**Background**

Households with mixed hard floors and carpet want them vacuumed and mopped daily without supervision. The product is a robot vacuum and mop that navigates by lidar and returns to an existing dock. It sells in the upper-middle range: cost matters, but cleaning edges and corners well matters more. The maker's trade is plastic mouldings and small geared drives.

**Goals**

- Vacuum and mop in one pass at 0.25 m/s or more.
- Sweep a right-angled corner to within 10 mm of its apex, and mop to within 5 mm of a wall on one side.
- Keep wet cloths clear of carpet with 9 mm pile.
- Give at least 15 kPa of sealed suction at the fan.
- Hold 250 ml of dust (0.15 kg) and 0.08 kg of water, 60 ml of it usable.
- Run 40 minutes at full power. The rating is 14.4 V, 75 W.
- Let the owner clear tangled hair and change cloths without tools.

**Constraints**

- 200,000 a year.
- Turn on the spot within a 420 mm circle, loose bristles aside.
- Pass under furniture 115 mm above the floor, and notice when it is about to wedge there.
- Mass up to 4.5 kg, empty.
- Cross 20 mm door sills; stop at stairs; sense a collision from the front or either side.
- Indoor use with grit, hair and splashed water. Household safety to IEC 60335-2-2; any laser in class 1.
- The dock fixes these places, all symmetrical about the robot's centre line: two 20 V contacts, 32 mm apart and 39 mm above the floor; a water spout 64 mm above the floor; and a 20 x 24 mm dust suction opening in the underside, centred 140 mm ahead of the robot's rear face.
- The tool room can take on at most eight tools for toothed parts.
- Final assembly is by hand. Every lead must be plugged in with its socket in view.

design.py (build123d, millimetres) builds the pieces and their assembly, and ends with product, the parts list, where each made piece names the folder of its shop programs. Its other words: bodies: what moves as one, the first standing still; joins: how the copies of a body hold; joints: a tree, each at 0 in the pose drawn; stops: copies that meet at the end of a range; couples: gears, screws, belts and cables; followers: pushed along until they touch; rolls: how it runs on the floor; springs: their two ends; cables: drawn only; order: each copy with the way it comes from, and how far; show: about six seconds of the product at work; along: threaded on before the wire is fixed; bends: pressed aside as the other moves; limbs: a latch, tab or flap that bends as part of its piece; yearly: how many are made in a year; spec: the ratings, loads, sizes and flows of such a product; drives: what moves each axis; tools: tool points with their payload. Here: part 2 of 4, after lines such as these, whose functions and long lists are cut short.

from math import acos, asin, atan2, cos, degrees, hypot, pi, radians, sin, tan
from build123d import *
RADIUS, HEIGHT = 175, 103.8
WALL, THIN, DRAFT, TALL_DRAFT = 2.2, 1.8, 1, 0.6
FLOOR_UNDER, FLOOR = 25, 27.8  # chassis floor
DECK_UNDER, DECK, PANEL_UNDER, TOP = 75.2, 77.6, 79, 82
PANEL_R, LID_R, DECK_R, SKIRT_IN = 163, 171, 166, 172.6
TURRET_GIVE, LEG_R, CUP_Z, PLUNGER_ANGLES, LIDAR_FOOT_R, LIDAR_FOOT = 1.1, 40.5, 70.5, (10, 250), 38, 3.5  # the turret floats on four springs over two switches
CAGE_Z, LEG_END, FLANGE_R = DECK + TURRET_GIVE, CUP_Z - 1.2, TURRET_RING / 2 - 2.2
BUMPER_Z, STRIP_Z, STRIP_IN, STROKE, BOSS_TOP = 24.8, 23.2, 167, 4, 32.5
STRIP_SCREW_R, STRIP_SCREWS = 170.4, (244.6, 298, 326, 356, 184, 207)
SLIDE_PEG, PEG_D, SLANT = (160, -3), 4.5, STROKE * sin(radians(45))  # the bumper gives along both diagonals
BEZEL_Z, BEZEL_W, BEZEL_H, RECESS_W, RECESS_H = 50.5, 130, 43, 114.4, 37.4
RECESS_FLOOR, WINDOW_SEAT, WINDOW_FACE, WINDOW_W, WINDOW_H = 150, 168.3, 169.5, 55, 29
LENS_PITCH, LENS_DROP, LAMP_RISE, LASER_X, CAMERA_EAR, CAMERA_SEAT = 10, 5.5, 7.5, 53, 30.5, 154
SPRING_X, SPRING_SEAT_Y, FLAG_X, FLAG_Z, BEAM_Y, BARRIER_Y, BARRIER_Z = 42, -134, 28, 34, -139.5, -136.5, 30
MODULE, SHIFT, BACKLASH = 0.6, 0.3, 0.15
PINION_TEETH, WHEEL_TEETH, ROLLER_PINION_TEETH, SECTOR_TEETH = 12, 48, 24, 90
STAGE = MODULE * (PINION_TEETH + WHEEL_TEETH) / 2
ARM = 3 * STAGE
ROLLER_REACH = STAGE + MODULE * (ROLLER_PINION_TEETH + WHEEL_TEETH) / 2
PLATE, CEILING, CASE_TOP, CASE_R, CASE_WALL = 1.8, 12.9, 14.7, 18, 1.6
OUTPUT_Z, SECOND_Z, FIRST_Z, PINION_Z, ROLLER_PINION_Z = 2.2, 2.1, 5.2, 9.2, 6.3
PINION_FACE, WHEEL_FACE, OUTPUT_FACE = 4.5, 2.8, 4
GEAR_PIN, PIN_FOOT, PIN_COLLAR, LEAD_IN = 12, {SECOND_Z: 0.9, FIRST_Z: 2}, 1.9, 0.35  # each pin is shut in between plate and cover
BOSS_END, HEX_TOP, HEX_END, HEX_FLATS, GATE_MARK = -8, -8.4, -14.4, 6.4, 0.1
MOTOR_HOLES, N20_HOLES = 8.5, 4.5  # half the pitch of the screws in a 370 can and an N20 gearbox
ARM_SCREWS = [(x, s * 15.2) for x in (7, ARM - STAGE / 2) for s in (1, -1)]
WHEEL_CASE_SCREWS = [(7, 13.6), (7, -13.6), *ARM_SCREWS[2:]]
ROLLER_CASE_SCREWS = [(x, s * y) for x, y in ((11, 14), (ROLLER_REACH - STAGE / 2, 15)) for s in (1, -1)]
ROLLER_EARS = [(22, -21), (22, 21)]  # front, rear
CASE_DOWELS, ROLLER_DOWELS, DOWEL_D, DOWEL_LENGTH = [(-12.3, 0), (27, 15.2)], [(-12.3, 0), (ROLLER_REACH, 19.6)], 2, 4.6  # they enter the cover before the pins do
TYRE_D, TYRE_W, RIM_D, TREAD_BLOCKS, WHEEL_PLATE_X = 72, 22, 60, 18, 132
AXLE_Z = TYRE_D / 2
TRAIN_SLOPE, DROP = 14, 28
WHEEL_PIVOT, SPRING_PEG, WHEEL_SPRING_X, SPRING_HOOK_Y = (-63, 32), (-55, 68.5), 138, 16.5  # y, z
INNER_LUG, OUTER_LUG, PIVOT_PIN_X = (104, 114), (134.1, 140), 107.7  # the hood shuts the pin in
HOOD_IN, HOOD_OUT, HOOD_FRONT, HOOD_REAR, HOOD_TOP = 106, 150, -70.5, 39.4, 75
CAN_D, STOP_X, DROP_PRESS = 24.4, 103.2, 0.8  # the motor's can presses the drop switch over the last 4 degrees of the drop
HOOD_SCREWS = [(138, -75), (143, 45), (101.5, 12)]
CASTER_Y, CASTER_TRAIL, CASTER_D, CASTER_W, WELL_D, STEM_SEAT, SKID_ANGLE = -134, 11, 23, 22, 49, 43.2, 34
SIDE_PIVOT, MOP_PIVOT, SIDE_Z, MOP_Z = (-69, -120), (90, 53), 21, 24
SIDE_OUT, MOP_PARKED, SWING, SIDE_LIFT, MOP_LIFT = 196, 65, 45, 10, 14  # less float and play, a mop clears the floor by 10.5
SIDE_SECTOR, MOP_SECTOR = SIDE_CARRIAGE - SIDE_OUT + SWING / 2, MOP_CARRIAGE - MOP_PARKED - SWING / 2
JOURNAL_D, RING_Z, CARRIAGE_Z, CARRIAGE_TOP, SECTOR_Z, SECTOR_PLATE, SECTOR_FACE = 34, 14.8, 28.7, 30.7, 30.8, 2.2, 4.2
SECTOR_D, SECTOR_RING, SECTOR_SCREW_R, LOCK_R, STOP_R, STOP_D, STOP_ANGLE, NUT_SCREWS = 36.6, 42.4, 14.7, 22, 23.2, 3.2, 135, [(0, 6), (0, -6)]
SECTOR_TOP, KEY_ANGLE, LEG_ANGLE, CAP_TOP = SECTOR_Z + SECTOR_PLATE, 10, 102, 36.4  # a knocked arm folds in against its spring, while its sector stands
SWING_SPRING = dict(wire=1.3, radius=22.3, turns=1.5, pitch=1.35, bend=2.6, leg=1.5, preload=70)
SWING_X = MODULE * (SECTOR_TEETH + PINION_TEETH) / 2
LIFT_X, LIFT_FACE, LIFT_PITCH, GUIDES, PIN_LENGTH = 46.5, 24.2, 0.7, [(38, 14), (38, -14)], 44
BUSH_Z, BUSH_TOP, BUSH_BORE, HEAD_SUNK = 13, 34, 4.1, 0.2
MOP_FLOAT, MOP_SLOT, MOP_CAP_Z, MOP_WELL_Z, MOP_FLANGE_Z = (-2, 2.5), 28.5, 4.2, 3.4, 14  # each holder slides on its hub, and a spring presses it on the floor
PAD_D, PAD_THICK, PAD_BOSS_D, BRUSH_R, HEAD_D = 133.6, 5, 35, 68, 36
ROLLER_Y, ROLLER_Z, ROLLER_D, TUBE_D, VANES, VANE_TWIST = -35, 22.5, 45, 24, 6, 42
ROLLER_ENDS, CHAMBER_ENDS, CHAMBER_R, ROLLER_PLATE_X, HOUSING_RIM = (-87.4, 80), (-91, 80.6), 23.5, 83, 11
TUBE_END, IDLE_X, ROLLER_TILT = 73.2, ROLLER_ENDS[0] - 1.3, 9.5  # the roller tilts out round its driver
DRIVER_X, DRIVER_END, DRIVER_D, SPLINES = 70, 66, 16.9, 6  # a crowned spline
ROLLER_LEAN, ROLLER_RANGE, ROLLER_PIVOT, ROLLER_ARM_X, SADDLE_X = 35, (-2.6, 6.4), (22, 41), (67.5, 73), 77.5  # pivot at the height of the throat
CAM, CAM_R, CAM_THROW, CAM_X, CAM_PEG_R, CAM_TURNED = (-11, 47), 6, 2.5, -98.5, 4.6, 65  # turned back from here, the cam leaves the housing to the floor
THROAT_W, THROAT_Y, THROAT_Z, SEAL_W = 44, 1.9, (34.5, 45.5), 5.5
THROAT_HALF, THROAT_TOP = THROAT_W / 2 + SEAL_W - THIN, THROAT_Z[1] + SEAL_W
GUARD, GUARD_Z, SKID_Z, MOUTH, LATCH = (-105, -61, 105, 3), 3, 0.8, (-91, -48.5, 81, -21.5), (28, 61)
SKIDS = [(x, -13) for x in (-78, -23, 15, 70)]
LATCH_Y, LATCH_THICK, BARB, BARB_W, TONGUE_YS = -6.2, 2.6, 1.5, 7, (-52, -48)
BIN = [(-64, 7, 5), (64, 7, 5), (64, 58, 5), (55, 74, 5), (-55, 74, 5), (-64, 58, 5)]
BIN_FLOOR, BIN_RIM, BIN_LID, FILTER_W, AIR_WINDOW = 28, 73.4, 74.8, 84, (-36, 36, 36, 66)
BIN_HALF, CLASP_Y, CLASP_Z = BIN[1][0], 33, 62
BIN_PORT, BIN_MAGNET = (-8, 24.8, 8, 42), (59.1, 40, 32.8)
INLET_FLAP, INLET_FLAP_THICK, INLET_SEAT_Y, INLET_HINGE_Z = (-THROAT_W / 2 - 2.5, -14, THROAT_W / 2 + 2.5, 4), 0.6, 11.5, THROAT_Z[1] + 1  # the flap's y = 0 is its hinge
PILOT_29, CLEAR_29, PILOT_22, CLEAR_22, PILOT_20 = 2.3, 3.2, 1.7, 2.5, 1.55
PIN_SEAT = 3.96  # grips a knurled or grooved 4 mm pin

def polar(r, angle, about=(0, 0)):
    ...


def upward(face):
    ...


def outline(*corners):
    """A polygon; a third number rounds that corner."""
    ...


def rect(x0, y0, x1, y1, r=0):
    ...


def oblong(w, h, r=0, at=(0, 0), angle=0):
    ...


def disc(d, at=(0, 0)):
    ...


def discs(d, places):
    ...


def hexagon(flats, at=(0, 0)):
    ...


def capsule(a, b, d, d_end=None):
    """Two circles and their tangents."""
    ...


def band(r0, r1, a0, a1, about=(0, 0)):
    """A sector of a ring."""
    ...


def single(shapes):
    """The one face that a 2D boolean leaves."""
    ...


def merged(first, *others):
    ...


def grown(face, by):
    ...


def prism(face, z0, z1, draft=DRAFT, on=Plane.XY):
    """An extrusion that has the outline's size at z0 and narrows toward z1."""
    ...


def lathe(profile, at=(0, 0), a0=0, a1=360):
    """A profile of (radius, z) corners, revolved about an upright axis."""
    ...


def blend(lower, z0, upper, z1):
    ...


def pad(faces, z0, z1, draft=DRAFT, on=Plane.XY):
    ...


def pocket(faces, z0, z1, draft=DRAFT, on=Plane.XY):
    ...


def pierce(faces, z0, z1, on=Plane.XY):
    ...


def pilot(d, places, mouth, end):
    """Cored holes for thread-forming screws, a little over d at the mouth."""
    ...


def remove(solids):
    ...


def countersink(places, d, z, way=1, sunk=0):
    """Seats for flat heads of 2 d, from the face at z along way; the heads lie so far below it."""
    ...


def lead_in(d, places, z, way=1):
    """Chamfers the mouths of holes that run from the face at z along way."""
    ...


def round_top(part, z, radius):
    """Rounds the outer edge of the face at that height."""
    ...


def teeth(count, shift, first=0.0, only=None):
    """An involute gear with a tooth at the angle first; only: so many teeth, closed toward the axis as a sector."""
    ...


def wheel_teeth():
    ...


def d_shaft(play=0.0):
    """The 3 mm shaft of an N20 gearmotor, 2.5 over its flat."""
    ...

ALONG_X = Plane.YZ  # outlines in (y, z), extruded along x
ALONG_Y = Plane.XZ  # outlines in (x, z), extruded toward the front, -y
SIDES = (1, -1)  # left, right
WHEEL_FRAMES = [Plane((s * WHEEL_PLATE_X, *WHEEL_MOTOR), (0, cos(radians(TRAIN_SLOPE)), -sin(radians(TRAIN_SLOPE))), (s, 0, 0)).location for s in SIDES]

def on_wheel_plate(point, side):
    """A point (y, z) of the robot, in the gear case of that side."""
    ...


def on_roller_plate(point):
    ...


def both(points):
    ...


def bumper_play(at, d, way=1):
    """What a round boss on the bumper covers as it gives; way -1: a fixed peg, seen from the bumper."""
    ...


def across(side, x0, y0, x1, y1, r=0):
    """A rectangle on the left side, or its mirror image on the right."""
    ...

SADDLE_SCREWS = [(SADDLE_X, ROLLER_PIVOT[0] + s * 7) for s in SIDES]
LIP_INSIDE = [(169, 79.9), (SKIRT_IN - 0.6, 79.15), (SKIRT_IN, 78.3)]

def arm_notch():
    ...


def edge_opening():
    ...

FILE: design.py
def make_bumper():
    with BuildPart() as bumper:
        add(lathe([(SKIRT_IN + 0.15, BUMPER_Z), (RADIUS, BUMPER_Z), (RADIUS - 0.55, 81.7, 3.6), (169, 81.7, 0.6), *LIP_INSIDE, (SKIRT_IN, BOSS_TOP)], a0=180.6, a1=359.4))
        add(prism(rect(-180, -180, 180, -1.9), BUMPER_Z, TOP, TALL_DRAFT), mode=Mode.INTERSECT)
        pad([capsule(polar(STRIP_SCREW_R, a), polar(STRIP_SCREW_R + 1.2, a), 4.8) for a in STRIP_SCREWS], BOSS_TOP, BUMPER_Z)
        pierce(discs(PILOT_20, [polar(STRIP_SCREW_R, a) for a in STRIP_SCREWS]), BUMPER_Z - 1, BOSS_TOP - 1.1)
        remove([arm_notch(), edge_opening()])
        pierce(oblong(BEZEL_W + 0.2, BEZEL_H + 0.2, 8.1, (0, BEZEL_Z)), 150, 180, ALONG_Y)
    return bumper.part


def bumper_strip(a0, a1, side, tongues):
    """The strip under the bumper. Its tongues slide between chassis and bottom cover, and a diamond slot round a peg sets the stroke."""
    x, y = SLIDE_PEG
    with BuildPart() as strip:
        add(lathe([(STRIP_IN, STRIP_Z), (RADIUS - 2, STRIP_Z), (RADIUS - 0.3, BUMPER_Z - 0.7), (RADIUS - 0.3, BUMPER_Z), (STRIP_IN, BUMPER_Z)], a0=a0, a1=a1))
        pad([outline(*((side * u, v, r) for u, v, r in [(x - 7.5, y - 9.5, 2), (168, y - 9.5, 0), (168, y + 5.5, 0), (x - 7.5, y + 5.5, 2)])), *tongues], STRIP_Z, BUMPER_Z, 0)
        pierce(bumper_play((side * x, y), PEG_D + 0.3, -1), STRIP_Z - 1, BUMPER_Z + 1)
        countersink([polar(STRIP_SCREW_R, a) for a in STRIP_SCREWS if a0 < a < a1], 2, STRIP_Z)
    return strip.part


def make_long_strip():
    return bumper_strip(243, 359.4, 1, [across(s, 23, -167, 35, -157.5, 2) for s in SIDES])


def make_short_strip():
    return bumper_strip(180.6, 213.6, -1, [])


def drum(radius):
    """A cylinder about the robot's axis, in the frame of the bezel or the edge window."""
    return prism(disc(2 * radius), -40, 40, 0, ALONG_Y)


def island(inset):
    """The bezel's middle in plan: two round shoulders and a flat."""
    x, z = 50 - inset, 164.5 - inset
    points = [(-x, 146), (-x, RECESS_FLOOR), (-x + 5.5, z - 4.5), (-33, z), (33, z), (x - 5.5, z - 4.5), (x, RECESS_FLOOR), (x, 146)]
    edges = [Edge.make_line(*points[0:2]), Edge.make_three_point_arc(*points[1:4]), Edge.make_line(*points[3:5]), Edge.make_three_point_arc(*points[4:7]), Edge.make_line(*points[6:8]), Edge.make_line(points[7], points[0])]
    return prism(upward(Face(Wire(edges))), -30, 30, 0, ALONG_Y)


def make_bezel():
    back = RECESS_FLOOR - 1.6
    with BuildPart() as bezel:
        add((prism(oblong(BEZEL_W, BEZEL_H, 8), 150, 180, 0) & drum(RADIUS - 0.25)) - drum(SKIRT_IN - 1))
        add((prism(oblong(BEZEL_W + 4, BEZEL_H + 3.4, 9.5), 150, 180, 0) & drum(SKIRT_IN)) - drum(SKIRT_IN - 1.4))  # welding flange
        add(prism(oblong(RECESS_W + 3.2, RECESS_H + 3.2, 7.1), 176, back, 2) & drum(SKIRT_IN))
        remove(prism(oblong(RECESS_W, RECESS_H, 5.5), 176, RECESS_FLOOR, 2) - island(0))
        add(blend(oblong(66, 33.6, 8), 164.5, oblong(WINDOW_W + 2.6, WINDOW_H + 2.4, 6.3), WINDOW_FACE))
        remove(island(1.7) & prism(oblong(104, 33.6, 2), 146, 170))
        pocket(oblong(WINDOW_W, WINDOW_H - 1, 4), 160, WINDOW_SEAT - 1.4)
        pierce(oblong(WINDOW_W + 0.2, WINDOW_H + 0.2, 5.1), WINDOW_SEAT, 172)
        pierce([oblong(44, 24, 3), *(oblong(3.4, 14, 1, (s * LASER_X, 0)) for s in SIDES)], back - 1, WINDOW_FACE)
        # camera bosses, spring seats and the flags of the light barriers
        pad(discs(5, both([(CAMERA_EAR, 0)])), 163.5, CAMERA_SEAT)
        add([prism(f, 164, RECESS_FLOOR) & island(0.8) for f in discs(7.8, both([(SPRING_X, 0)]))])
        pad(discs(5.6, both([(SPRING_X, 0)])), RECESS_FLOOR, RECESS_FLOOR - 4)
        for s in SIDES:  # each flag's slanted edge cuts its beam when the bumper is pushed from the front or from its own side
            level, tip = FLAG_Z - BEZEL_Z, -BEAM_Y - 0.7
            slant = outline((s * (FLAG_X + 2.7), tip), (s * (FLAG_X - 5), tip), (s * (FLAG_X - 5), tip + 7.7))
            add(prism(across(s, FLAG_X - 3, level - 1.1, FLAG_X + 4.5, level + 1.1), 163.5, tip, TALL_DRAFT) - prism(slant, -30, 30, 0, ALONG_Y))
        pilot(PILOT_22, both([(CAMERA_EAR, 0)]), CAMERA_SEAT, 163)
        pocket(discs(3.4, both([(SPRING_X, 0)])), RECESS_FLOOR - 4, 159)
    return bezel.part


def lens_plate(play=0.0):
    return oblong(3 * LENS_PITCH + 2 + play, 11.4 + play, 5.7 + play / 2, (0, -LENS_DROP))


def make_camera_window():
    with BuildPart() as window:
        pad(oblong(WINDOW_W, WINDOW_H, 5), WINDOW_SEAT, WINDOW_FACE, 0)
        pierce([lens_plate(0.3), oblong(8.3, 7.3, 1.1, (0, LAMP_RISE))], WINDOW_SEAT - 1, WINDOW_FACE + 1)
    return window.part


def make_edge_window():
    with BuildPart() as window:
        add(prism(oblong(19, 38, 7), SKIRT_IN - 1.8, SKIRT_IN + 1, 0) & drum(SKIRT_IN))
    return window.part


# ======== Gears and gear cases

def make_pinion():
    with BuildPart() as pinion:
        pad(teeth(PINION_TEETH, SHIFT), 0, 3.5, 0)
        pierce(disc(1.92), -1, 5)  # pressed on the knurl of the motor shaft
    return pinion.part


def make_roller_pinion():
    with BuildPart() as pinion:
        pad(teeth(ROLLER_PINION_TEETH, SHIFT), 0, 3.5, 0)
        pierce(disc(2.22), -1, 5)  # pressed on the knurl of the motor shaft
    return pinion.part


def make_swing_pinion():
    with BuildPart() as pinion:
        pad(teeth(PINION_TEETH, SHIFT), 0, 5, 0)
        pierce(d_shaft(-0.08), -1, 6)
    return pinion.part


def make_cluster_gear():
    top = PINION_FACE + WHEEL_FACE
    with BuildPart() as gear:
        pad(teeth(PINION_TEETH, SHIFT), 0, PINION_FACE, 0)
        pad(wheel_teeth(), PINION_FACE, top, 0)
        remove(lathe([(2.6, top), (11.8, top), (11.6, top - 1), (2.8, top - 1)]))
        pierce(disc(2.1), -1, top + 1)
        pierce(disc(4), -1, PIN_COLLAR + 0.1)  # clears the collar that holds its pin upright
    return gear.part


def make_output_gear():
    top = OUTPUT_Z + OUTPUT_FACE
    with BuildPart() as gear:
        pad(wheel_teeth(), OUTPUT_Z, top, 0)
        remove(lathe([(2.5, top), (11.8, top), (11.6, top - 1.8), (2.5, top - 1.8)]))
        # seat of the 688 bearing, and the journal that runs in the cover
        add(lathe([(0, HEX_TOP), (3.7, HEX_TOP), (4.04, BOSS_END), (4.04, BOSS_END + 5), (4.4, BOSS_END + 5), (4.5, OUTPUT_Z), (2.6, OUTPUT_Z), (2.6, top - 1.8), (2.5, top + 3), (2.45, CEILING), (2.15, CEILING + 0.3), (0, CEILING + 0.3)]))
        pad(hexagon(HEX_FLATS), HEX_TOP, HEX_END, TALL_DRAFT)
        pilot(PILOT_29, [(0, 0)], HEX_END, OUTPUT_Z)
        pocket(disc(2.2), CEILING + 0.3, top - 1.8)
    return gear.part


def gear_places(reach):
    """Where the clusters stand, and how high."""
    return [(reach - STAGE, SECOND_Z)] + ([(STAGE, FIRST_Z)] if reach == ARM else [])


def plate_features(plan, reach, screws, dowels=CASE_DOWELS):
    """Plate, bearing boss, thrust bosses, pin holes, dowels and screw seats of a gear case."""
    out, r = (reach, 0), DOWEL_D / 2
    pad(plan, 0, PLATE, 0)
    pad(disc(19.8, out), 0, BOSS_END)
    pad(disc(13, out), PLATE, OUTPUT_Z - 0.15, 0)
    for x, z in gear_places(reach):
        pad(disc(4.8, (x, 0)), PLATE, z - 0.15)
        pad(disc(3.7, (x, 0)), z - 0.15, z - 0.15 + PIN_COLLAR)
    add([lathe([(0, PLATE), (r, PLATE), (r - 0.04, PLATE + DOWEL_LENGTH - 0.8), (r - 0.45, PLATE + DOWEL_LENGTH), (0, PLATE + DOWEL_LENGTH)], at) for at in dowels])
    # bonded seat of the 688 bearing, with a lead-in and a shoulder for the outer ring
    remove(lathe([(0, BOSS_END), (8.4, BOSS_END), (8.05, BOSS_END + 0.4), (8.05, BOSS_END + 5), (6.9, BOSS_END + 5), (6.8, 0), (4.75, 0), (4.75, 3), (0, 3)], out))
    for x, z in gear_places(reach):
        pierce(disc(2.05, (x, 0)), PIN_FOOT[z], z + PIN_COLLAR)
    countersink(screws, 2, 0)


def cover_features(reach, screws, dowels=CASE_DOWELS):
    """Screw and dowel bosses, pin seats and the output journal under a gear cover."""
    pad(discs(4.7, screws + dowels), CEILING, PLATE)
    pad(disc(8.2, (reach, 0)), CEILING, 9.8)
    pilot(PILOT_20, screws, PLATE, CEILING - 0.4)
    pocket(discs(DOWEL_D + 0.1, dowels), PLATE, PLATE + DOWEL_LENGTH + 1, 0.5)
    pierce(disc(5.15, (reach, 0)), 9, CEILING + 0.45)
    lead_in(5.15, [(reach, 0)], 9.8)
    for x, z in gear_places(reach):
        seat = z + PINION_FACE + WHEEL_FACE + 0.15
        pad(disc(4.8, (x, 0)), CEILING, seat)
        pierce(disc(2.05, (x, 0)), 9, PIN_FOOT[z] + GEAR_PIN + 0.1)
        lead_in(2.05, [(x, 0)], seat)


def motor_seat(z0, z1, boss):
    pierce([disc(boss + 0.1), *discs(2.7, [(0, s * MOTOR_HOLES) for s in SIDES])], z0, z1)


# ======== Wheels

def wheel_case_plan(inset=0.0):
    r, tail = CASE_R - inset, CASE_R - 3 - inset
    lean = degrees(acos((tail - r) / STAGE))
    arcs = [[polar(tail, a) for a in (lean, 180, -lean)], [polar(r, a, (STAGE, 0)) for a in (-lean, -45 - lean / 2, -90)], [polar(r, a, (ARM, 0)) for a in (-90, 0, 90)], [polar(r, a, (STAGE, 0)) for a in (90, 45 + lean / 2, lean)]]
    return upward(Face(Wire([e for a, b in zip(arcs, arcs[1:] + arcs[:1]) for e in (Edge.make_three_point_arc(*a), Edge.make_line(a[2], b[0]))])))


def wheel_plate(side):
    pivot, peg = on_wheel_plate(WHEEL_PIVOT, side), on_wheel_plate(SPRING_PEG, side)
    with BuildPart() as plate:
        plate_features(merged(wheel_case_plan(), capsule((0, 0), pivot, 29.4, 8.6), capsule((0, 0), peg, 22, 7)), ARM, WHEEL_CASE_SCREWS)
        pad(disc(8.6, pivot), 0, INNER_LUG[1] + 0.15 - WHEEL_PLATE_X, TALL_DRAFT)
        # a collar round the motor and a web to the pivot boss carry the wheel's overhang
        heading = degrees(atan2(pivot[1], pivot[0]))
        pad([band(CAN_D / 2 + 0.3, CAN_D / 2 + 2.2, *sorted((heading + side * 30, heading - side * 100))), oblong(3.4, 2, 0, polar(CAN_D / 2 + 2.9, heading), heading)], 0, -8)
        pierce(disc(4.1, pivot), -20, 3)
        pad(disc(3.6, peg), PLATE, 10)
        motor_seat(-1, 3, 6.4)
    return plate.part


def make_left_wheel_plate():
    return wheel_plate(1)


def make_right_wheel_plate():
    return wheel_plate(-1)


def make_wheel_gear_cover():
    with BuildPart() as cover:
        pad(wheel_case_plan(), PLATE, CASE_TOP)
        round_top(cover, CASE_TOP, 1.5)
        pocket(wheel_case_plan(CASE_WALL), PLATE, CEILING)
        cover_features(ARM, WHEEL_CASE_SCREWS)
    return cover.part


def hood_shape(inset):
    x0, x1, front, rear, top = HOOD_IN + inset, HOOD_OUT - inset, HOOD_FRONT + inset, HOOD_REAR - inset, HOOD_TOP - inset
    side = outline((front - 5, FLOOR), (rear + 0.8, FLOOR), (rear, top, top - AXLE_Z - 0.5), (front - 5, top))
    return prism(side, x0 - 1, x1 + 1, 0, ALONG_X) & prism(rect(x0, front, x1, 60, 3.5 - inset), FLOOR, HOOD_TOP + 1, TALL_DRAFT)


MOTOR_GAP = outline((-69, FLOOR - 1), (-30, FLOOR - 1), (-32, 65, 14), (-68, 65, 10))
SPRING_SLOTS = [rect(WHEEL_SPRING_X - 4.2, -60, WHEEL_SPRING_X + 4.2, SPRING_HOOK_Y, 1), rect(WHEEL_SPRING_X - 2, SPRING_HOOK_Y + 4, WHEEL_SPRING_X + 2, SPRING_HOOK_Y + 7, 0.5)]
CROWN_WINDOW = rect(HOOD_IN + 2.6, -12, WHEEL_PLATE_X - 0.2, 20, 2)  # leaves the loaded tyre over 2 mm of room


def make_left_hood():
    ties = [capsule(HOOD_SCREWS[0], (HOOD_SCREWS[0][0], HOOD_FRONT - 2), 6.4), capsule(HOOD_SCREWS[1], (HOOD_SCREWS[1][0], HOOD_REAR + 2.4), 6.4), capsule(HOOD_SCREWS[2], (HOOD_IN - 2, HOOD_SCREWS[2][1]), 6.4)]
    with BuildPart() as hood:
        add(hood_shape(0))
        remove(hood_shape(THIN))
        pad(ties, FLOOR, FLOOR + 2.4, 0)
        pad(discs(6.2, HOOD_SCREWS), FLOOR, FLOOR + 9.5)
        pilot(PILOT_29, HOOD_SCREWS, FLOOR, FLOOR + 10)
        # the rib that carries the robot on the gear case, and the one that the spring hooks on
        add(prism(rect(142.8, -1.3, HOOD_OUT - 0.9, 1.3), HOOD_TOP - 1, AXLE_Z + CASE_R - 1, TALL_DRAFT) - WHEEL_FRAMES[0] * prism(wheel_case_plan(), PLATE, 20))
        pad(rect(WHEEL_SPRING_X - 3, SPRING_HOOK_Y - 0.1, WHEEL_SPRING_X + 3, SPRING_HOOK_Y + 2.2), HOOD_TOP - 4.7, SPRING_PEG[1] - 1.5)
        pierce(MOTOR_GAP, HOOD_IN - 1, HOOD_IN + 4, ALONG_X)
        pocket(rect(HOOD_IN - 1, HOOD_FRONT - 1, INNER_LUG[1] + 1, -66), FLOOR, 38)
        pierce([*SPRING_SLOTS, CROWN_WINDOW], 55, HOOD_TOP + 1)
    return hood.part


def make_right_hood():
    with BuildPart() as hood:
        add(make_left_hood().mirror(Plane.YZ))
    return hood.part


TYRE_FACE = -0.5


def make_wheel_hub():
    far, web = TYRE_FACE - TYRE_W, HEX_END - GATE_MARK
    with BuildPart() as hub:
        rim = merged(disc(RIM_D + 0.2), *(oblong(2, 2.4, 0, polar(RIM_D / 2 - 0.2, 30 * k + 15), 30 * k + 15) for k in range(12)))  # its ribs bite into the tyre
        pad(rim, web, TYRE_FACE)
        pad(rim, web, far)
        pocket(disc(RIM_D - 4.4), TYRE_FACE, web)
        pocket(disc(RIM_D - 4.4), far, web - WALL)
        pad(disc(11.6), web, HEX_TOP - 0.1)
        pad([oblong(24, 1.6, 0, polar(16.8, 45 * k), 45 * k) for k in range(8)], web, HEX_TOP - 1.1)
        pocket(hexagon(HEX_FLATS + 0.08), HEX_TOP - 0.1, web, TALL_DRAFT)
        pierce(disc(CLEAR_29), far, 0)
    return hub.part


def make_tyre():
    middle = TYRE_FACE - TYRE_W / 2
    step = 360 / TREAD_BLOCKS
    with BuildPart() as tyre:
        pad(disc(TYRE_D - 5), TYRE_FACE - TYRE_W, TYRE_FACE, 0)
        for face, phase in ((TYRE_FACE, 0), (TYRE_FACE - TYRE_W, step / 2)):
            pad([band(TYRE_D / 2 - 3, TYRE_D / 2, TRAIN_SLOPE + phase + step * (k - 0.3), TRAIN_SLOPE + phase + step * (k + 0.3)) for k in range(TREAD_BLOCKS)], middle, face, 0)
            sipes = [TRAIN_SLOPE + phase + step * (k + j * 0.15) for k in range(TREAD_BLOCKS) for j in (-1, 0, 1)]
            pierce([oblong(0.8, 0.8, 0, polar(TYRE_D / 2, a), a) for a in sipes], middle, face)
        pierce(disc(RIM_D - 0.8), -TYRE_W - 2, 1)  # stretched on
    return tyre.part


def caster_slot(inset):
    return rect(-CASTER_W / 2 - 0.6 - inset, -30, CASTER_W / 2 + 0.6 + inset, 1.6 + inset, 1 + inset)


def make_caster_fork():
    slope = tan(radians(SKID_ANGLE))  # the side that leads is a skid, which carries a sill from the cover's lip down to the roller
    skid = lambda t: prism(outline((0, 6 + 1.2 * t - 5 * slope), (30, 6 + 1.2 * t + 25 * slope), (30, 0), (0, 0)), -30, 30, 0, ALONG_X)
    dome = lambda t: lathe([(0, 6 + t), (21.4 - t, 6 + t, 11 - t), (22 - t, 25.2), (0, 25.2)]) - skid(t)
    with BuildPart() as fork:
        add(dome(0))
        remove(dome(THIN) - prism(caster_slot(2.6), 5, 26))
        pad(disc(8.2), 25, 33)
        pocket(caster_slot(0), 5, CASTER_D + 0.5)
        pierce(disc(3.9), 25, 34)
        pierce(disc(2.95, (-CASTER_TRAIL, CASTER_D / 2)), -25, 25, ALONG_X)
    return fork.part


def make_caster_roller():
    r, w = CASTER_D / 2, CASTER_W / 2
    with BuildPart() as roller:
        with BuildSketch(Plane.XZ):
            with BuildLine():
                ThreePointArc((r - 2, -w), (r, 0), (r - 2, w))
                Polyline((r - 2, w), (r - 3.6, w), (r - 3.8, 1), (3.5, 1), (3.3, w + 0.2), (1.6, w + 0.2), (1.6, -w - 0.2), (3.3, -w - 0.2), (3.5, -1), (r - 3.8, -1), (r - 3.6, -w), (r - 2, -w))
            make_face()
        revolve(axis=Axis.Z)
    return roller.part


def headed_pin(length):
    """A 4 mm pin with a lead-in; z = 0 is under its head."""
    with BuildPart() as pin:
        add(lathe([(0, -length), (1.6, -length), (2, -length + 0.7), (2, 0), (3.5, 0), (3.5, 1.5, 0.4), (0, 1.5)]))
    return pin.part


def make_guide_pin():
    return headed_pin(PIN_LENGTH)


def make_caster_stem():
    return headed_pin(18)


def spring_tube(outer, wire, length):
    with BuildPart() as spring:
        pad(disc(outer), 0, length, 0)
        pierce(disc(outer - 2 * wire), 0, length)
    return spring.part


WHEEL_SPRING = dict(outer=7, wire=0.9, length=SPRING_HOOK_Y - SPRING_PEG[0] - 1.8)
BUMPER_SPRING = dict(outer=7, wire=0.5, length=RECESS_FLOOR + SPRING_SEAT_Y)
TURRET_SPRING = dict(outer=6.2, wire=0.4, length=CAGE_Z - CUP_Z)
MOP_SPRING = dict(outer=22, wire=1, length=MOP_FLANGE_Z - MOP_WELL_Z)


def make_wheel_spring():
    return spring_tube(**WHEEL_SPRING)


def make_bumper_spring():
    return spring_tube(**BUMPER_SPRING)


def make_turret_spring():
    return spring_tube(**TURRET_SPRING)


def make_mop_spring():
    return spring_tube(**MOP_SPRING)


# ======== Arms of the side brush and the mops

def make_mop_arm_plate():
    with BuildPart() as plate:
        plate_features(capsule((0, 0), (ARM, 0), 2 * CASE_R), ARM, ARM_SCREWS)
    return plate.part


def make_side_arm_plate():
    head = (ARM, 0)
    with BuildPart() as plate:
        plate_features(capsule((0, 0), head, 2 * CASE_R), ARM, ARM_SCREWS)
        add(lathe([(HEAD_D / 2, 0), (HEAD_D / 2 - 0.4, BOSS_END, 1.2), (HEAD_D / 2 - 2.1, BOSS_END), (HEAD_D / 2 - 2.3, 0)], head))
        pad([band(HEAD_D / 2 - 1, HEAD_D / 2 + 0.4, a, a + 4.5, head) for a in range(16, 88, 8)], PLATE, -4, 1.5)
        pocket([capsule(p, (p[0], p[1] * 1.2), 4.6) for p in ARM_SCREWS[2:]], BOSS_END - 1, 0)
    return plate.part


def arm_cover(sector_angle, badge):
    """Gear cover with the hollow journal round the motor."""
    screws = [polar(SECTOR_SCREW_R, sector_angle + a) for a in (0, 180)]
    nose = lambda inset, lean: capsule((0, 0), (ARM - lean, 0), 2 * (CASE_R - inset))
    with BuildPart() as cover:
        add(blend(nose(0, 0), PLATE, nose(0.3, 2.6), CASE_TOP))
        round_top(cover, CASE_TOP, 0.6 if not badge else 1.6)
        pad(disc(JOURNAL_D), CASE_TOP - 1.7, SECTOR_Z, 0.8)
        remove(blend(nose(CASE_WALL, 0), PLATE, nose(CASE_WALL + 0.26, 2.2), CEILING))
        remove(prism(disc(JOURNAL_D - 4), SECTOR_Z, CASE_TOP, 0.8) - [prism(f, CASE_TOP, SECTOR_Z, 0.8) for f in discs(4.4, screws)])
        pilot(PILOT_22, screws, SECTOR_Z, SECTOR_Z - 12)
        cover_features(ARM, ARM_SCREWS)
        motor_seat(CEILING - 1, CASE_TOP + 1, 6.4)
        if badge:
            pierce(disc(21.2, (ARM - 1.5, 0)), CASE_TOP - 0.4, CASE_TOP + 1)
    return cover.part


def make_side_arm_cover():
    return arm_cover(SIDE_SECTOR, True)


def make_mop_arm_cover():
    return arm_cover(MOP_SECTOR, False)


def make_arm_disc():
    with BuildPart() as badge:
        pad(disc(21), 0, 0.5, 0)
    return badge.part


def carriage_seats():
    """Where the screws of the swing motor and of the lead nut lie."""
    return [*((SWING_X, s * N20_HOLES) for s in SIDES), *((LIFT_X + x, y) for x, y in NUT_SCREWS)]


def make_carriage():
    ring = JOURNAL_D + 4.2
    with BuildPart() as carriage:
        nose = outline((0, -15), (GUIDES[0][0], -15), (LIFT_X + 7, -5, 3), (LIFT_X + 7, 5, 3), (GUIDES[0][0], 15), (0, 15))
        pad(merged(disc(ring + 0.6), nose, *discs(9, GUIDES), capsule(polar(15, STOP_ANGLE), polar(STOP_R, STOP_ANGLE), 9, 4)), CARRIAGE_Z, CARRIAGE_TOP, 0)
        pad(disc(ring), CARRIAGE_Z, RING_Z)
        pad(discs(8.4, GUIDES), CARRIAGE_Z, BUSH_Z)
        pad(discs(8, GUIDES), CARRIAGE_TOP, BUSH_TOP)
        pad([rect(11, s * GUIDES[0][1] - 0.9, GUIDES[0][0] - 3, s * GUIDES[0][1] + 0.9) for s in SIDES], CARRIAGE_Z, RING_Z + 4)
        pad(capsule((LOCK_R - 2, 0), (LOCK_R, 0), 4.6), CARRIAGE_Z, CARRIAGE_Z - 4)
        pad(disc(STOP_D, polar(STOP_R, STOP_ANGLE)), CARRIAGE_TOP, SECTOR_TOP - 0.3, TALL_DRAFT)  # stops the sector both ways
        pocket(disc(JOURNAL_D + 0.25), RING_Z, CARRIAGE_TOP, 0.8)
        pierce([*discs(BUSH_BORE, GUIDES), disc(7.2, (LIFT_X, 0)), disc(4.1, (SWING_X, 0)), disc(PILOT_22, (LOCK_R, 0))], BUSH_Z - 1, BUSH_TOP + 1)
        countersink(carriage_seats()[:2], 1.6, CARRIAGE_TOP, -1, HEAD_SUNK)  # the swing pinion runs over these
        countersink(carriage_seats()[2:], 1.6, CARRIAGE_TOP, -1)
    return carriage.part


def swing_spring_path():
    """Outer leg, left-hand coil and inner leg; the coil begins on the x axis, at z = 0."""
    wire, r, turns, pitch, bend, leg, preload = SWING_SPRING.values()
    rise = turns * pitch
    outer = Pos(r + bend, 0) * Wire([Edge.make_line((leg, bend), (0, bend)), Edge.make_three_point_arc((0, bend), polar(bend, 135), (-bend, 0))])
    inner = Rot(0, 0, -360 * turns) * Pos(r - bend, 0, rise) * Wire([Edge.make_three_point_arc((bend, 0), polar(bend, -45), (0, -bend)), Edge.make_line((0, -bend), (-leg, -bend))])
    return outer, rise, inner

def make_swing_spring():
    wire, r = SWING_SPRING["wire"], SWING_SPRING["radius"]
    outer, rise, inner = swing_spring_path()
    with BuildPart() as spring:
        add(lathe([(r - wire / 2, -wire / 2), (r + wire / 2, -wire / 2), (r + wire / 2, rise + wire / 2), (r - wire / 2, rise + wire / 2)]))
        for leg in (outer, inner):
            sweep(Plane(leg @ 0, z_dir=leg % 0) * disc(wire - 0.02), leg)
    return spring.part


POST_R, LEG_FACE, HOOK_Z = 26.8, SWING_SPRING["bend"] - SWING_SPRING["wire"] / 2, SECTOR_TOP + SWING_SPRING["wire"] + 0.1
SPRING_POST, SPRING_HOOK, HOOK_ROOM = (Rot(0, 0, LEG_ANGLE) * rect(r0, LEG_FACE + v0, r1, LEG_FACE + v1) for r0, v0, r1, v1 in ((24.8, -5, 26.4, 0), (24.9, 0, 26.4, 1.5), (24.7, 0, 28, 3)))


def make_sector():
    count, rim, bore = 14, LOCK_R + 2.4, SECTOR_D / 2 + 0.2
    free = SWING / 2 + degrees(asin(STOP_D / 2 / STOP_R))
    with BuildPart() as sector:
        pad([disc(SECTOR_RING), band(10, rim + 1, -28, 28), band(10, bore + 4.2, -36, 36), band(10, POST_R, LEG_ANGLE - 15, STOP_ANGLE - free), band(10, STOP_R + 1.4, STOP_ANGLE + free, STOP_ANGLE + free + 10)], SECTOR_Z, SECTOR_TOP, 0)
        pad(single(teeth(SECTOR_TEETH, -SHIFT, -(count - 1) * 180 / SECTOR_TEETH, count) - disc(2 * rim)), SECTOR_Z, SECTOR_Z + SECTOR_FACE, 0)
        pad(SPRING_POST, SECTOR_TOP, HOOK_Z + 1, 0)  # the spring's outer leg bears on it, under the hook
        pierce(HOOK_ROOM, SECTOR_Z - 1, HOOK_Z)
        pad(SPRING_HOOK, HOOK_Z, HOOK_Z + 1, 0)
        pierce([disc(2 * bore), band(10, bore + 2.4, -(SWING + KEY_ANGLE) / 2, (SWING + KEY_ANGLE) / 2)], SECTOR_Z - 1, SECTOR_Z + 4)
    return sector.part


def journal_holes():
    pierce([disc(20), *discs(CLEAR_22, both([(SECTOR_SCREW_R, 0)]))], SECTOR_Z - 1, CAP_TOP)


def make_journal_cap():
    r, step, wire = SECTOR_D / 2, SECTOR_TOP + 0.1, SWING_SPRING["wire"]
    with BuildPart() as cap:
        add(lathe([(0, SECTOR_Z), (r, SECTOR_Z), (r, step), (r + 1.3, step), (r + 1.25, CAP_TOP), (r - 0.45, CAP_TOP), (r - 0.55, SECTOR_TOP), (0, SECTOR_TOP)]))
        pad(band(r - 0.4, r + 2.3, (SWING - KEY_ANGLE) / 2, (SWING + KEY_ANGLE) / 2), SECTOR_Z, step, 0)  # the spring holds this key at the end of the sector's recess
        pierce(Rot(0, 0, LEG_ANGLE - 360 * SWING_SPRING["turns"]) * rect(r - 2, -LEG_FACE - wire - 0.5, r + 3, -LEG_FACE), CAP_TOP - wire - 0.3, CAP_TOP + 1)
        journal_holes()
    return cap.part


def make_arm_clamp():
    with BuildPart() as clamp:
        pad(merged(disc(SECTOR_D), capsule((10, 0), (LOCK_R, 0), 16, 6)), SECTOR_Z, SECTOR_TOP, 0)
        pad(disc(4.6, (LOCK_R, 0)), SECTOR_Z, CARRIAGE_TOP, 0)
        pierce(disc(CLEAR_22, (LOCK_R, 0)), SECTOR_Z - 1, CAP_TOP)
        journal_holes()
    return clamp.part


HUB_TOP = SIDE_Z + HEX_TOP - 0.1
BRUSH_FINGER = [(15, HUB_TOP), (18.6, 7.2), (23, 5), (31, 4.4)]  # the upper edge of a finger


def make_brush_hub():
    seat = SIDE_Z + HEX_END - GATE_MARK
    with BuildPart() as hub:
        add(lathe([(0, BRUSH_MAGNET_Z - 0.2), (5.2, BRUSH_MAGNET_Z - 0.2), (5.4, 4.1), (14.2, 8, 3), (15, HUB_TOP), (13.4, HUB_TOP), (12.9, 9.2, 1), (5.8, 6.2), (5.6, HUB_TOP), (0, HUB_TOP)]))
        ring = lathe([(13.6, HUB_TOP), *BRUSH_FINGER, (31, 1.6), (22.4, 2.2), (17, 5), (13.5, 9.6)])
        add([ring & prism(oblong(22, 5.2, 0, polar(22, 120 * k), 120 * k), HUB_TOP, 1) for k in range(3)])
        pocket(hexagon(HEX_FLATS + 0.15), HUB_TOP, seat, TALL_DRAFT)
        pierce(disc(6.35), BRUSH_MAGNET_Z, SIDE_Z + HEX_END)
        pierce(disc(8.1), BRUSH_MAGNET_Z - 1, BRUSH_MAGNET_Z + 3)  # the magnet goes in from below, up to a shoulder
        pierce([oblong(8, 2.8, 0, polar(28, 120 * k), 120 * k) for k in range(3)], 1, 3.6)  # beds of the tufts
    return hub.part


MOP_HUB_TOP, WAFER_HEAD = MOP_Z + HEX_TOP - 0.1, 1
MOP_MAGNET_Z = MOP_Z + HEX_END - WAFER_HEAD - 3
BRUSH_MAGNET_Z = SIDE_Z + HEX_END - WAFER_HEAD - 3
MOP_GATE_Z = MOP_MAGNET_Z - 2 * GATE_MARK


def mop_keys(width):
    return [oblong(5, width, 0, polar(11.1, 120 * k), 120 * k) for k in range(3)]


def make_mop_hub():
    with BuildPart() as hub:
        add(lathe([(0, MOP_CAP_Z), (5.95, MOP_CAP_Z), (6.05, MOP_FLANGE_Z), (11.3, MOP_FLANGE_Z), (11.3, MOP_HUB_TOP), (0, MOP_HUB_TOP)]))
        pad(mop_keys(4), MOP_FLANGE_Z, MOP_HUB_TOP, 0)
        pocket(hexagon(HEX_FLATS + 0.15), MOP_HUB_TOP, MOP_Z + HEX_END - GATE_MARK, TALL_DRAFT)
        pierce(disc(6.35), MOP_CAP_Z, MOP_Z + HEX_END)
        pierce(disc(8.1), MOP_CAP_Z - 1, MOP_MAGNET_Z + 3)
    return hub.part


def make_mop_cap():
    with BuildPart() as cap:  # it shuts the magnet in, and stops the holder
        add(lathe([(0, 3.5), (4.2, 3.5), (6.2, 2.8), (7.5, 2.8), (7.5, MOP_CAP_Z), (4, MOP_CAP_Z), (4, MOP_MAGNET_Z), (1.7, MOP_MAGNET_Z), (1.5, MOP_GATE_Z), (0, MOP_GATE_Z)]))
    return cap.part


def make_mop_holder():
    base, rim, boss = PAD_THICK, PAD_D / 2 - 4, PAD_BOSS_D / 2
    lip, web, edge, collar = MOP_CAP_Z - MOP_FLOAT[0], PAD_THICK + 1.6, PAD_THICK + 2.4, MOP_HUB_TOP + 2.5
    with BuildPart() as holder:
        add(lathe([(6.2, lip), (7.75, lip), (7.9, 1.5), (boss - 0.2, 1.5, 0.8), (boss, base), (rim, base), (rim - 0.05, edge), (rim - 1.8, edge), (rim - 1.85, web), (boss - 2, web), (boss - 2.2, MOP_WELL_Z),
                   (13.3, MOP_WELL_Z), (13.1, collar), (11.52, collar), (11.36, MOP_WELL_Z), (9.5, MOP_WELL_Z), (9.3, lip + 1.5), (6.2, lip + 1.5)]))
        pad([oblong(rim - boss - 0.5, 1.4, 0, polar((rim + boss) / 2 - 0.8, 45 * k), 45 * k) for k in range(8)], web, edge, 0)
        pocket([grown(key, 0.24) for key in mop_keys(4)], collar, MOP_FLANGE_Z - MOP_FLOAT[1], TALL_DRAFT)  # the hub's keys drive it in these slots
        pierce([disc(5, polar(r, 45 * k + 22.5)) for r in (38, rim - 4.8) for k in range(8)], base - 1, base + 3)  # let the water through to the pad
    return holder.part


def make_mop_pad():
    with BuildPart() as cloth:
        pad(disc(PAD_D), 0, PAD_THICK, 0)
        pierce(disc(PAD_BOSS_D + 0.4), -1, PAD_THICK + 1)
    return cloth.part


# ======== Roller module

def roller_case_plan(inset=0.0):
    return capsule((0, 0), (ROLLER_REACH, 0), 2 * (CASE_R - 2 - inset), 2 * (CASE_R - 0.2 - inset))


def dowel_lug():
    x, y = ROLLER_DOWELS[1]
    return capsule((x, y), (x, y - 3), 5)


def make_roller_plate():
    with BuildPart() as plate:
        plate_features(merged(roller_case_plan(), dowel_lug()), ROLLER_REACH, ROLLER_CASE_SCREWS, ROLLER_DOWELS)
        motor_seat(-1, 3, 10)
    return plate.part


def make_roller_gear_cover():
    with BuildPart() as cover:
        pad(roller_case_plan(), PLATE, CASE_TOP, TALL_DRAFT)
        round_top(cover, CASE_TOP, 1.5)
        pad([*(capsule(p, (p[0], p[1] * 0.8), 6) for p in ROLLER_EARS), dowel_lug()], PLATE, PLATE + THIN, 0)
        pocket(roller_case_plan(CASE_WALL), PLATE, CEILING, TALL_DRAFT)
        cover_features(ROLLER_REACH, ROLLER_CASE_SCREWS, ROLLER_DOWELS[:1])
        pierce([*discs(CLEAR_22, ROLLER_EARS), disc(DOWEL_D + 0.1, ROLLER_DOWELS[1])], 0, 5)
    return cover.part


def arch(r):
    return outline((ROLLER_Y - r - 0.2, HOUSING_RIM), (ROLLER_Y + r + 0.2, HOUSING_RIM), (ROLLER_Y + r - 0.2, ROLLER_Z + r, r - 0.3), (ROLLER_Y - r + 0.2, ROLLER_Z + r, r - 0.3))


HOUSING_ENDS = (CHAMBER_ENDS[0] - 2.4, ROLLER_PLATE_X)
CATCH_TOP, DETENT_TOP, DETENT_Y = HOUSING_RIM + 2, HOUSING_RIM + 10, ROLLER_Y - 21.5


def throat_window(by=0.0):
    return rect(-THROAT_W / 2 - by, THROAT_Z[0] - by, THROAT_W / 2 + by, THROAT_Z[1] + by, 3 + by)


def make_roller_housing():
    x0, x1 = HOUSING_ENDS
    y, z = ROLLER_PIVOT
    outer, half = CHAMBER_R + THIN, THROAT_HALF
    ears = [on_roller_plate(p) for p in ROLLER_EARS]
    arm = outline((-16, HOUSING_RIM), (-5, HOUSING_RIM), (-4.7, z - 10), (y - 6, z - 4), (y + 4, z - 4, 3.9), (y + 4, z + 4, 3.9), (y - 6, z + 4), (-16, z - 2))
    with BuildPart() as housing:
        pad(arch(outer), x0, x1, 0, ALONG_X)
        pad(rect(-half - THIN, ROLLER_Y, half + THIN, THROAT_Y, 2), HOUSING_RIM, THROAT_TOP + 0.3, TALL_DRAFT)
        pad(rect(x0, ROLLER_Y + CHAMBER_R, x1, LATCH_Y - 0.2), HOUSING_RIM, CATCH_TOP, 0)
        # arms to the pivots, ears of the gear case, wall of the lift motor
        for s in SIDES:
            add(prism(arm, s * ROLLER_ARM_X[0], s * ROLLER_ARM_X[1], 0, ALONG_X) & prism(merged(across(s, ROLLER_ARM_X[1] - 3.2, -20, ROLLER_ARM_X[1], y), across(s, ROLLER_ARM_X[0], y - 4.5, ROLLER_ARM_X[1], y + 5)), HOUSING_RIM, z + 8, TALL_DRAFT))
        cheeks = [outline((ears[0][0] - 5, 40), (ears[0][0] + 4, 40), (ears[0][0] + 3.4, ears[0][1] + 3.4, 3), (ears[0][0] - 3.4, ears[0][1] + 3.4, 3)),
                  outline((-12, HOUSING_RIM), (ears[1][0] + 3.6, HOUSING_RIM), (ears[1][0] + 3.3, ears[1][1] + 3.4, 3), (-12, ears[1][1] + 3.4))]
        add([prism(f, x1 - 3, x1, 0, ALONG_X) & prism(rect(x1 - 2.9, -70, x1 + 5, 5), HOUSING_RIM, 60, TALL_DRAFT) for f in cheeks])
        pad(discs(5.2, ears), x1, x1 + PLATE, 0, ALONG_X)
        wall = outline((-24, HOUSING_RIM), (CAM[0] + 8, HOUSING_RIM), (CAM[0] + 7.4, CAM[1] + 6, 3), (CAM[0] - 7.4, CAM[1] + 6, 3), (-24, 42))
        add(prism(wall, x0, x0 + 3, 0, ALONG_X) & prism(rect(x0 - 5, -70, x0 + 2.6, 5), HOUSING_RIM, 60, TALL_DRAFT))
        # lugs for the guard's detents, and the two stops of the cam
        pad([rect(x0 - 2, DETENT_Y - 3, x0 + 1, DETENT_Y + 3), rect(x1 - 1, DETENT_Y - 3, x1 + 2, DETENT_Y + 3)], DETENT_TOP - 2, DETENT_TOP, 0)
        pad([oblong(2.8, 2.6, 0, (CAM[0] + 2.9, CAM[1] + s * (CAM_PEG_R - 0.1))) for s in SIDES], x0 + 0.5, x0 - 3, 0, ALONG_X)
        # roller chamber and throat
        remove(prism(arch(CHAMBER_R), x0, x1, 0, ALONG_X) & prism(rect(CHAMBER_ENDS[0], -70, CHAMBER_ENDS[1], 5), HOUSING_RIM, 60, TALL_DRAFT))
        pocket(rect(-half, ROLLER_Y + 4, half, THROAT_Y - THIN, 1), HOUSING_RIM, THROAT_TOP - 1.7, TALL_DRAFT)
        pierce(throat_window(), -4, 4, ALONG_Y)
        pierce([disc(20.1, (ROLLER_Y, ROLLER_Z)), *discs(PILOT_22, ears)], x1 - 3.5, x1 + 3, ALONG_X)
        pierce(outline((ROLLER_Y - 7.3, HOUSING_RIM - 1), (ROLLER_Y + 7.3, HOUSING_RIM - 1), (ROLLER_Y + 7, ROLLER_Z + 7.05, 6.95), (ROLLER_Y - 7, ROLLER_Z + 7.05, 6.95)), x0 - 1, x0 + 4, ALONG_X)
        pocket(rect(x1 - 3.5, TONGUE_YS[0] - 0.1, x1 + 1, TONGUE_YS[1] + 0.1), HOUSING_RIM, HOUSING_RIM + 4.3)  # takes the guard's tongue
        pierce(disc(PIN_SEAT, ROLLER_PIVOT), -80, 80, ALONG_X)
        pierce(disc(4.1, CAM), x0 - 1, x0 + 4, ALONG_X)
        remove([ALONG_X.location * lathe([(0, x0 - 1), (1.65, x0 - 1), (1.65, x0 + 0.6), (0.9, x0 + 1.35), (0.9, x0 + 4), (0, x0 + 4)], (CAM[0] + s * N20_HOLES, CAM[1])) for s in SIDES])
    return housing.part


def guard_hooks():
    """Each hook: its frame with x toward the barb, its extent along y, the height of its catch, the ramp under its barb, its thickness and its barb.
    The two rear ones end long blades that a finger pushes back; the two in front are detents, which let go to a pull."""
    latches = [(Pos(0, LATCH_Y) * Rot(0, 0, 270), sorted(s * x for x in (LATCH[1] - BARB_W, LATCH[1])), CATCH_TOP + 0.2, 0, LATCH_THICK, BARB) for s in SIDES]
    return latches + [(Pos(x, DETENT_Y) * Rot(0, 0, angle), (-2.5, 2.5), DETENT_TOP, 30, 1.6, 0.8) for x, angle in ((HOUSING_ENDS[0] - 2.2, 0), (HOUSING_ENDS[1] + 2.2, 180))]


def hook_windows():
    """The openings in the floor through which the mould reaches under each barb."""
    roof = lambda top, slope: prism(outline((-1, 0), (5, 0), (5, top + 5 * slope), (-1, top - slope)), -70, 70, 0, ALONG_Y)
    return [frame * (prism(rect(-0.2, a - 0.5, 3.2, b + 0.5), GUARD_Z - 1, top + 4, TALL_DRAFT) & roof(top, tan(radians(ramp)))) for frame, (a, b), top, ramp, *sizes in guard_hooks()]


def finger_wells(wall=0.0):
    """The hollows in front of the latches."""
    x0, x1, back = LATCH[1] - 17 - wall, LATCH[1] + 1.9 + wall, -9 - wall * 0.4
    return [blend(across(s, x0, -15.6 - wall, x1, back), GUARD_Z + wall, across(s, x0 + 1, -11.6 - wall * 0.7, x1 - 1, back - 0.1), HOUSING_RIM - 1.6 + wall) for s in SIDES]


def guard_tray(t):
    x0, y0, x1, y1 = GUARD
    foot, brim = rect(x0 + 4.5 + t / 2, y0 + 10.5 + t / 4, x1 - 4.5 - t / 2, y1 - 2.5 - t / 2, 8), rect(x0 + t, y0 + 1.6 * t, x1 - t, y1 - t, 12 - t)
    return blend(foot, GUARD_Z + t, brim, HOUSING_RIM)


def make_roller_guard():
    floor, face = GUARD_Z + 1.6, LATCH_Y + 0.2
    hook = lambda top, t, barb: outline((-0.2 - t, GUARD_Z), (barb + 0.2, GUARD_Z), (barb + 0.2, top + 1), (-0.2, top + 1.7 + 1.8 * barb), (0.05 - t, top + 1.7 + 1.8 * barb), (-0.2 - t, floor))
    within = Pos(0, 0, 0.8) * (guard_tray(0) + prism(rect(*GUARD), HOUSING_RIM, 30, 0))
    x0, y0, x1, y1 = MOUTH
    with BuildPart() as guard:
        add(guard_tray(0))
        remove(guard_tray(1.6))
        # walls that close the chamber; the post that carries the end cap and the tongue at the other end locate the guard
        pad([rect(HOUSING_ENDS[0], -11.3, -THROAT_HALF, -9.6), rect(THROAT_HALF, -11.3, HOUSING_ENDS[1], -9.6), rect(HOUSING_ENDS[0], -52.2, CHAMBER_ENDS[0] - 0.3, -9.6), rect(x1 + 0.3, -52.2, HOUSING_ENDS[1] - 0.1, -9.6)], floor, HOUSING_RIM)
        pad(rect(HOUSING_ENDS[0], ROLLER_Y - 7.15, CHAMBER_ENDS[0] - 0.4, ROLLER_Y + 7.15), floor, ROLLER_Z - 7.05)
        pad(rect(x1 + 0.45, TONGUE_YS[0], HOUSING_ENDS[1] - 0.25, TONGUE_YS[1]), HOUSING_RIM, HOUSING_RIM + 4)
        add(finger_wells(1.6))
        remove(finger_wells())
        # hooks; each blade is rooted in a cross rib, is free of the floor, and has a lip to pull by
        pad([across(s, LATCH[0], face, LATCH[1] - 1, face + LATCH_THICK) for s in SIDES], floor, HOUSING_RIM - 0.3, TALL_DRAFT)
        add([frame * (prism(hook(top, t, barb), -70, 70, 0, ALONG_Y) & prism(rect(-4, a, 4, b), GUARD_Z, 30, TALL_DRAFT)) & within for frame, (a, b), top, ramp, t, barb in guard_hooks()])
        pad([across(s, LATCH[0] - 0.4, -10, LATCH[0] + 1.7, 0.6) for s in SIDES], floor, HOUSING_RIM - 0.6)
        remove(hook_windows())
        root, end, lip = LATCH[0] + 2, LATCH[1] + 1.9, LATCH[1] - 17
        slit = [(root, face), (root, face - 1.6), (lip, face - 1.6), (lip, -9.4), (end, -9.4), (end, -0.9), (root, -0.9), (root, face + LATCH_THICK), (LATCH[1], face + LATCH_THICK), (LATCH[1], face),
                (LATCH[1] - BARB_W - 0.5, face), (LATCH[1] - BARB_W - 0.5, face - 1.4), (lip + 1.6, face - 1.4), (lip + 1.6, face)]
        pierce([outline(*((s * x, y) for x, y in slit)) for s in SIDES], GUARD_Z - 1, floor + 0.01)
        # the mouth, flared inside to clear the vanes; slits in the front ramp, seams at both ends, and the skids that ride on the floor
        pierce(rect(*MOUTH, 1), GUARD_Z - 1, floor + 0.01)
        remove(blend(rect(*MOUTH, 1), GUARD_Z + 0.8, rect(x0, y0 - 1.1, x1, y1 + 1.4, 1), floor + 0.01))
        grooves = [rect(x - 0.5, y0 - 9, x + 0.5, y0 - 1.5) for x in (-61, -31, -4.5, 22, 52)] + [rect(x - 0.5, y0 - 4, x + 0.5, 0) for x in (x0 - 1.4, x1 + 1.4)]
        remove([prism(f, GUARD_Z - 1, HOUSING_RIM, 0) - Pos(0, 0, 0.4) * guard_tray(0) for f in grooves])
        pad([oblong(8, 6, 1, at) for at in SKIDS], GUARD_Z, SKID_Z, 20)
    return guard.part


BLADE = (MOUTH[0], MOUTH[2], 4, 2)


def make_guard_blade():
    x0, x1, width, height = BLADE
    with BuildPart() as blade:
        pad(rect(-width / 2, -height / 2, width / 2, height / 2), x0, x1, 0, ALONG_X)
    return blade.part


ROLLER_LENGTH = ROLLER_ENDS[1] - ROLLER_ENDS[0]


def make_roller_tube():
    with BuildPart() as tube:
        pad(disc(TUBE_D), ROLLER_ENDS[0], TUBE_END, 0)
        pierce(disc(TUBE_D - 3), -ROLLER_LENGTH, ROLLER_LENGTH)
    return tube.part


def make_roller_vanes():
    half = ROLLER_LENGTH / 2
    blade = outline((TUBE_D / 2 + 0.8, -1.1), (ROLLER_D / 2, -0.7), (ROLLER_D / 2, 0.7), (TUBE_D / 2 + 0.8, 1.1))
    wing = Solid.extrude_linear_with_rotation(blade, (0, 0, 0), (0, 0, half), VANE_TWIST)
    with BuildPart() as vanes:
        pad(disc(TUBE_D + 4), -half, half, 0)
        add([Rot(0, 0, 360 / VANES * k) * w for k in range(VANES) for w in (wing, wing.mirror(Plane.XY))])
        pierce(disc(TUBE_D - 1.2), -half - 1, half + 1)  # stretched on
    return vanes.part


PLUG_R, PLUG_DEPTH = TUBE_D / 2 - 1.55, 10


def make_roller_driver():
    top, seat = ROLLER_PLATE_X + HEX_TOP - 0.1, ROLLER_PLATE_X + HEX_END - GATE_MARK
    lugs = [band(4, DRIVER_D / 2 + 1, 360 / SPLINES * k - 13, 360 / SPLINES * k + 13) for k in range(SPLINES)]
    crown = Pos(0, 0, DRIVER_X) * Solid.make_sphere(DRIVER_D / 2)
    with BuildPart() as driver:
        for end in (top, DRIVER_END):
            pad(disc(10.4), DRIVER_X, end)
            add([prism(lug, DRIVER_X, end, TALL_DRAFT) & crown for lug in lugs])
        pocket(hexagon(HEX_FLATS + 0.08), top, seat, TALL_DRAFT)
        pierce(disc(6.6), DRIVER_END - 1, DRIVER_END + WAFER_HEAD)
        pierce(disc(CLEAR_29), DRIVER_END, top)
    return driver.part


def make_drive_plug():
    bore, depth = DRIVER_D / 2 + 0.14, PLUG_DEPTH
    with BuildPart() as plug:
        add(lathe([(0, -depth), (bore - 0.1, -depth), (bore, -0.5), (bore + 0.4, 0), (PLUG_R, 0), (PLUG_R, -5), (PLUG_R - 0.2, -depth - 2), (0, -depth - 2)]))
        pad([band(6.2, bore + 0.5, 360 / SPLINES * (k + 0.5) - 10, 360 / SPLINES * (k + 0.5) + 10) for k in range(SPLINES)], -depth, -0.6, TALL_DRAFT)
    return plug.part


def make_idle_plug():
    length = 9
    with BuildPart() as plug:
        add(lathe([(1.46, 0), (3.4, 0), (3.6, -length + 2), (PLUG_R - 1.8, -length + 2), (PLUG_R - 1.6, 0), (PLUG_R, 0), (PLUG_R, -5), (PLUG_R - 0.2, -length), (1.46, -length)]))
    return plug.part


def make_roller_end_cap():
    with BuildPart() as cap:
        # bonded seat of the 623 bearing
        add(lathe([(0, -7), (6.9, -7), (7, -1.5), (11.5, -1.5), (11.5, 0), (5.4, 0), (5.08, -0.4), (5.03, -4), (4, -4), (3.95, -5.2), (0, -5.2)]))
    return cap.part


def make_lift_cam():
    with BuildPart() as cam:
        pad(disc(2 * CAM_R, (0, CAM_THROW)), 0, 4, 0)
        pad(disc(3, (0, CAM_PEG_R)), 0, -4.6, TALL_DRAFT)  # meets a stop at each end of the half turn
        pierce(d_shaft(-0.08), -1, 5)
    return cam.part


def make_pivot_cap():
    ends = [(0, y - ROLLER_PIVOT[0]) for x, y in SADDLE_SCREWS]
    with BuildPart() as cap:
        pad(capsule(*ends, 7), 0, 2.4, 0)
        pierce(discs(CLEAR_22, ends), -1, 3)
    return cap.part


def make_throat_seal():
    with BuildPart() as seal:
        pad(throat_window(SEAL_W), 0, 8, 0)
        pierce(throat_window(), -1, 9)
    return seal.part


# ======== Bin, air and water

def bin_inlet():
    return throat_window(-0.5)


def make_bin():
    with BuildPart() as tub:
        pad(outline(*BIN), BIN_RIM, BIN_FLOOR)
        chamfer(tub.faces().sort_by(Axis.Z)[0].edges(), 2)  # leads past the seals
        pocket(grown(outline(*BIN), -WALL), BIN_RIM, BIN_FLOOR + THIN)
        rail = [(-1.5, 60.2), (2.2, 60.2), (2.2, 73.3), (0, 73.3), (0, 61.9), (-1.5, 61.9)]
        add([prism(outline(*((s * (FILTER_W / 2 + x), y - 0.8) for x, y in rail)), BIN_FLOOR + 1, BIN_RIM - 11, TALL_DRAFT) for s in SIDES])
        pad([across(s, BIN_HALF - 1, CLASP_Y - 4, BIN_HALF + 1.2, CLASP_Y + 4) for s in SIDES], BIN_RIM, CLASP_Z, TALL_DRAFT)  # catches for the lid's clasps
        pad(rect(INLET_FLAP[0] - 1, BIN[0][1] + 1.5, INLET_FLAP[2] + 1, INLET_SEAT_Y), BIN_FLOOR + 1, INLET_HINGE_Z + INLET_FLAP[3] + 0.5)  # seat of the inlet flap
        pierce(bin_inlet(), -13, -5, ALONG_Y)
        pierce(rect(*AIR_WINDOW, 3), -76, -70, ALONG_Y)
        pierce(rect(*BIN_PORT, 2), BIN_FLOOR - 1, BIN_FLOOR + 3)
        x, y, z = BIN_MAGNET  # tells the controller that the bin is in
        pad(rect(x - 1.6, y - 4.7, x + 3, y + 4.7), BIN_FLOOR + 1, z + 2)
        pierce(rect(x, y - 3.05, x + 2.05, y + 3.05), z - 3, z + 2)
    return tub.part


def clasp_windows():
    return [prism(across(s, BIN_HALF + 0.05, CLASP_Y - 4.5, BIN_HALF + 4, CLASP_Y + 4.5), BIN_LID + 2, CLASP_Z - 0.05, TALL_DRAFT) for s in SIDES]


def make_bin_lid():
    grips = [oblong(34, 16, 7, (0, y)) for y in (24, 45)]
    top, tip = BIN_LID + 2, CLASP_Z - 4.5
    with BuildPart() as lid:
        pad(merged(outline(*BIN), oblong(2 * BIN_HALF + 3.6, 20, 0, (0, CLASP_Y))), BIN_LID, top, 0)
        pad(grown(outline(*BIN), -WALL - 0.2), BIN_LID, BIN_LID - 3)
        pocket(grown(outline(*BIN), -WALL - 1.8), BIN_LID - 3, BIN_LID)
        pad([grown(g, 1.7) for g in grips], BIN_LID, BIN_LID - 8, 3)
        pocket(grips, top, BIN_LID - 6.2, 3)
        # two clasps, each with a lead-in and a window for its catch
        for s in SIDES:
            lead_in = outline((s * BIN_HALF, tip + 2.4), (s * BIN_HALF, tip - 1), (s * (BIN_HALF + 1.4), tip - 1))
            add(prism(across(s, BIN_HALF + 0.2, CLASP_Y - 10, BIN_HALF + 1.8, CLASP_Y + 10), BIN_LID, tip, TALL_DRAFT) - prism(lead_in, 0, -60, 0, ALONG_Y))
        remove(clasp_windows())
    return lid.part
